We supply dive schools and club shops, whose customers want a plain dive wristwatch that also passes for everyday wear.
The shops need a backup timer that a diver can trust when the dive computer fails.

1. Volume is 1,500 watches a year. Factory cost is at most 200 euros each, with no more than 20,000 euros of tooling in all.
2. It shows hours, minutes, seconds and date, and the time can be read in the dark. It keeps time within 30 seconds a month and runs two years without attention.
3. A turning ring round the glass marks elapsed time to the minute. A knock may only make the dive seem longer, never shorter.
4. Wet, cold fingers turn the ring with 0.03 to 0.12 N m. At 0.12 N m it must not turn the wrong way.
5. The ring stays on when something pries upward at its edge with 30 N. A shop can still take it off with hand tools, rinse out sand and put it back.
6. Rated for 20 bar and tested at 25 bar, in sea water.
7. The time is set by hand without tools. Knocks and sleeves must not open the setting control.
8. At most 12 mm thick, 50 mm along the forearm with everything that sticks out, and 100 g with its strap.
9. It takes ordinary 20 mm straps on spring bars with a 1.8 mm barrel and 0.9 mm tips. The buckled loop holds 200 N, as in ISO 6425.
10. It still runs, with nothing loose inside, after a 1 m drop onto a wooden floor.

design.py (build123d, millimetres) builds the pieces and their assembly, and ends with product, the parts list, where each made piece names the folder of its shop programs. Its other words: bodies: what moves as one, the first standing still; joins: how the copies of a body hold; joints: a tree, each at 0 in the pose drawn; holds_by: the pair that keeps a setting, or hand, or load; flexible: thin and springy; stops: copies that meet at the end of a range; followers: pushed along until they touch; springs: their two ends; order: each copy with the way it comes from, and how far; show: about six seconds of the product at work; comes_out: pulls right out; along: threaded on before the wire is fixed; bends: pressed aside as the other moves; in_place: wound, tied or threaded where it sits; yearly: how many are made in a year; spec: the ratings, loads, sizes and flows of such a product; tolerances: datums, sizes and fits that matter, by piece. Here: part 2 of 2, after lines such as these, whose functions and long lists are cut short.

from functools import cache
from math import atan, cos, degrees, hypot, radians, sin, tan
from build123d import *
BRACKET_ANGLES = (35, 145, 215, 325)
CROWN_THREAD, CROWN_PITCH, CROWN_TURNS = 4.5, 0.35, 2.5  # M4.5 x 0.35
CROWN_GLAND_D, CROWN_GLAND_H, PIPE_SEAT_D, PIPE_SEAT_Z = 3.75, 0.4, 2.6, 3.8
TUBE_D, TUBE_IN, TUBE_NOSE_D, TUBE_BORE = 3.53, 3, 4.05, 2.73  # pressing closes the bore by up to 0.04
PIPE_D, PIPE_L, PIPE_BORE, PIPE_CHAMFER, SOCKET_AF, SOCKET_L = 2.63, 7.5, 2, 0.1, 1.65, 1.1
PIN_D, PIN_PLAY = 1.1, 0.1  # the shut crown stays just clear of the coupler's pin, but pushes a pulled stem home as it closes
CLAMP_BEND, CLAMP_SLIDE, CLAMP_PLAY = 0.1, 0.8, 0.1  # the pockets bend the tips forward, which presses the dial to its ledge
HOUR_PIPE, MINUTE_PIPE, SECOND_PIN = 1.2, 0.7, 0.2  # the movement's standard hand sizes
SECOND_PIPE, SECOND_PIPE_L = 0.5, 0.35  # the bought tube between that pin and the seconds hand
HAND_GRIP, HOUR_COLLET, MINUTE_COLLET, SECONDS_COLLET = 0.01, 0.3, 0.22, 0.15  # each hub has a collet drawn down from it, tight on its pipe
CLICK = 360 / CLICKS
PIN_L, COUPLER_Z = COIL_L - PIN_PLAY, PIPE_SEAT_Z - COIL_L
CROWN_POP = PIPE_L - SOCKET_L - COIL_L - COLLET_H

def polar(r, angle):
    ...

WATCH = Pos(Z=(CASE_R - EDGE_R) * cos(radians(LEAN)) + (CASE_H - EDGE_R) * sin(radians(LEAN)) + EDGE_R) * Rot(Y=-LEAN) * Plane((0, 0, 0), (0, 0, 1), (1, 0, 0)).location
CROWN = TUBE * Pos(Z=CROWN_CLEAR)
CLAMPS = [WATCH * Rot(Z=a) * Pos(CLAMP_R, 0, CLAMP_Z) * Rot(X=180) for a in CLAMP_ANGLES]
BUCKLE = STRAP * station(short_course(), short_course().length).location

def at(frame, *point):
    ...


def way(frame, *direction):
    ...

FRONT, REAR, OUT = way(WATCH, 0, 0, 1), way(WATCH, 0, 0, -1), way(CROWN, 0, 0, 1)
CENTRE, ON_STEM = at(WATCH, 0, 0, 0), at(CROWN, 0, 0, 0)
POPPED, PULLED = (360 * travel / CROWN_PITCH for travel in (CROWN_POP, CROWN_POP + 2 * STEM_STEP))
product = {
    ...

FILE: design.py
    "joins": [
        # The tube is pressed in with sealant, and the bracket screws and the stem are set with thread locker; neither compound is listed
        ["Crown tube-1", "Case-1", "press"], ["Crown pipe-1", "Crown-1", "press"],
        ["Crystal gasket-1", "Case-1", "press"], ["Crystal-1", "Crystal gasket-1", "press"],
        ["Insert-1", "Bezel-1", "glue"], ["Pip-1", "Insert-1", "glue"],
        ["Dial foot-1", "Dial-1", "solder"], ["Dial foot-2", "Dial-1", "solder"],
        ["Cell-1", "Movement-1", "press"],  # the movement's spring contact holds it, and it lifts out with the back off
        ["Hour hand-1", "Hour wheel-1", "press"], ["Minute hand-1", "Cannon pinion-1", "press"], ["Seconds hand-1", "Seconds tube-1", "press"],
        ["Seconds tube-1", "Seconds pinion-1", "press"],
        ["Spring bar-1", "Case-1", "snap"], ["Spring bar-2", "Case-1", "snap"], ["Buckle bar-1", "Buckle-1", "snap"],
        ["Short strap-1", "Spring bar-1", "press"], ["Long strap-1", "Spring bar-2", "press"], ["Short strap-1", "Buckle bar-1", "press"],
        ["Keeper-1", "Short strap-1", "clamp"], ["Keeper-2", "Short strap-1", "clamp"],  # they hug both halves, and slide by hand
    ],
    "joints": [
        {"name": "bezel", "type": "hinge", "on": "case", "moves": "bezel", "at": CENTRE, "axis": FRONT, "holds_by": ["Click spring-1", "Bezel-1"]},
        *[{"name": name, "type": "hinge", "on": "case", "moves": name, "at": CENTRE, "axis": REAR} for name in ("hour", "minute", "second")],
        # Past its thread the crown slides and turns freely, and the movement's setting lever holds each step and keeps it captive
        {"name": "crown", "type": "screw", "on": "case", "moves": "crown", "at": ON_STEM, "axis": OUT, "pitch": CROWN_PITCH, "range": [0, PULLED], "comes_out": True},
        # Until the hexagon enters its socket, the crown also turns about the standing stem
        {"name": "stem", "type": "slide", "on": "crown", "moves": "stem", "at": ON_STEM, "axis": OUT, "range": [-CROWN_POP, PIN_PLAY]},
    ],
    "followers": [{"joint": "stem", "between": ["Stem-1", "Movement-1"], "toward": -1}],
    "stops": [{"joint": "crown", "at": 0, "between": ["Crown-1", "Crown tube-1"]},
              {"joint": "stem", "at": -CROWN_POP, "between": ["Coupler-1", "Crown pipe-1"]},
              {"joint": "stem", "at": PIN_PLAY, "between": ["Coupler-1", "Crown-1"]}],
    "bends": [["Click spring-1", "Bezel-1"]],
    "springs": [{"copy": "Crown spring-1", "from": ["stem", at(CROWN, 0, 0, COUPLER_Z)], "to": ["crown", at(CROWN, 0, 0, PIPE_SEAT_Z)]}],
    "order": [
        {"put": ["Case-1"]},
        {"put": ["Crown tube-1"], "from": OUT, "travel": 8},
        {"put": ["Tube seal-1"], "from": OUT, "travel": 5},
        {"put": ["Crystal gasket-1"], "from": FRONT, "travel": 5},
        {"put": ["Crystal-1"], "from": FRONT, "travel": 5},
        {"group": "dial", "steps": [{"put": ["Dial-1"]}, {"put": ["Dial foot-1", "Dial foot-2"], "from": REAR, "travel": 3}]},
        {"group": "sweep", "steps": [{"put": ["Seconds tube-1"]}, {"put": ["Seconds hand-1"], "from": FRONT, "travel": 2}]},
        {"group": "works", "steps": [
            {"put": ["Movement-1", "Date ring-1", "Hour wheel-1", "Cannon pinion-1", "Seconds pinion-1"]},
            {"put": ["Cell-1"], "from": REAR, "travel": 5},
            {"put": ["@dial"], "from": FRONT, "travel": 5},
            *[{"put": [part], "from": FRONT, "travel": 4} for part in ("Hour hand-1", "Minute hand-1", "@sweep")]]},
        {"put": ["@works"], "from": REAR, "travel": 12},
        {"put": ["Casing ring-1"], "from": REAR, "travel": 8},
        {"group": "winder", "steps": [
            {"put": ["Crown pipe-1"]},
            *[{"put": [part], "from": OUT, "travel": 10} for part in ("Coupler-1", "Crown spring-1", "Crown-1")],
            *[{"put": [part], "from": way(CROWN, 0, 0, -1), "travel": 10} for part in ("Crown seal-1", "Stem-1")]]},
        {"put": ["@winder"], "from": OUT, "travel": 20},  # the stem latches in the movement
        *[{"put": [f"Casing clamp-{k}"], "path": [way(place, -CLAMP_SLIDE, 0, 0), way(place, 0, 0, 6)]} for k, place in enumerate(CLAMPS, 1)],
        {"put": ["Clamp screw-1", "Clamp screw-2"], "from": REAR, "travel": 6},
        {"put": ["Back seal-1"], "from": REAR, "travel": 4},
        {"put": ["Back-1"], "from": REAR, "travel": 6},
        {"put": ["Click spring-1"], "from": FRONT, "travel": 6},
        {"group": "ring", "steps": [{"put": ["Bezel-1"]}, *[{"put": [part], "from": FRONT, "travel": 4} for part in ("Friction ring-1", "Insert-1", "Pip-1")]]},
        {"put": ["@ring"], "from": FRONT, "travel": 6},
        *[{"put": [f"{part}-{k}"], "from": way(WATCH, *polar(1, a), 0), "travel": 6} for k, a in enumerate(BRACKET_ANGLES, 1) for part in ("Bracket", "Bracket screw")],
        {"group": "strap", "steps": [
            {"put": ["Short strap-1"]},
            {"put": ["Keeper-1"], "along": "Short strap-1"}, {"put": ["Keeper-2"], "along": "Short strap-1"},
            {"put": ["Tongue-1"], "from": way(WATCH, 0, -1, 0), "travel": 8},
            {"put": ["Buckle bar-1"], "from": OUT, "travel": 25},
            {"put": ["Buckle-1"], "from": way(WATCH, 0, -1, 0), "travel": 15},
            {"put": ["Long strap-1"], "in_place": "threaded"},
            {"put": ["Spring bar-1", "Spring bar-2"], "from": OUT, "travel": 25}]},
        {"put": ["@strap"], "from": REAR, "travel": 10},  # the bars go between the lugs with their tips pushed in
    ],
    "tolerances": {  # the press fits are tight at both ends of their bands
        "Crown tube": {"features": [{"at": [TUBE_D / 2, 0, -TUBE_IN / 2], "size": "h7"}]},
        "Crown pipe": {"features": [{"at": [PIPE_D / 2, 0, PIPE_L / 2], "size": "h7"}]},
        **{name: {"features": [{"at": [(pipe - HAND_GRIP) / 2, 0, 0], "size": band}]} for name, pipe, band in (
            ("Hour hand", HOUR_PIPE, [-0.018, 0.006]), ("Minute hand", MINUTE_PIPE, [-0.014, 0.006]), ("Seconds hand", SECOND_PIPE, [-0.012, 0.006]))},
    },
    "spec": {
        "grams": 85, "volts": 1.55, "ip": 68,
        "loads": [{"on": "Crystal-1", "newtons": 1250, "way": REAR}, {"on": "Back-1", "newtons": 1750, "way": FRONT},  # 20 bar of water
                  {"on": "Buckle-1", "newtons": 100, "way": way(BUCKLE, 1, 0, 0)},  # 200 N on the buckled loop, ISO 6425
                  {"joint": "bezel", "newton_metres": 0.12}],
    },
    "show": [
        {"move": {"crown": POPPED}, "seconds": 1},
        {"move": {"crown": PULLED, "minute": 600, "hour": 600 / 12}, "seconds": 1.5},
        {"move": {"crown": 0}, "seconds": 1},
        {"move": {"bezel": 19 * CLICK}, "seconds": 1.4},
        {"move": {"second": 360, "minute": 606, "hour": 606 / 12}, "seconds": 1.5, "steady": True},
    ],
}
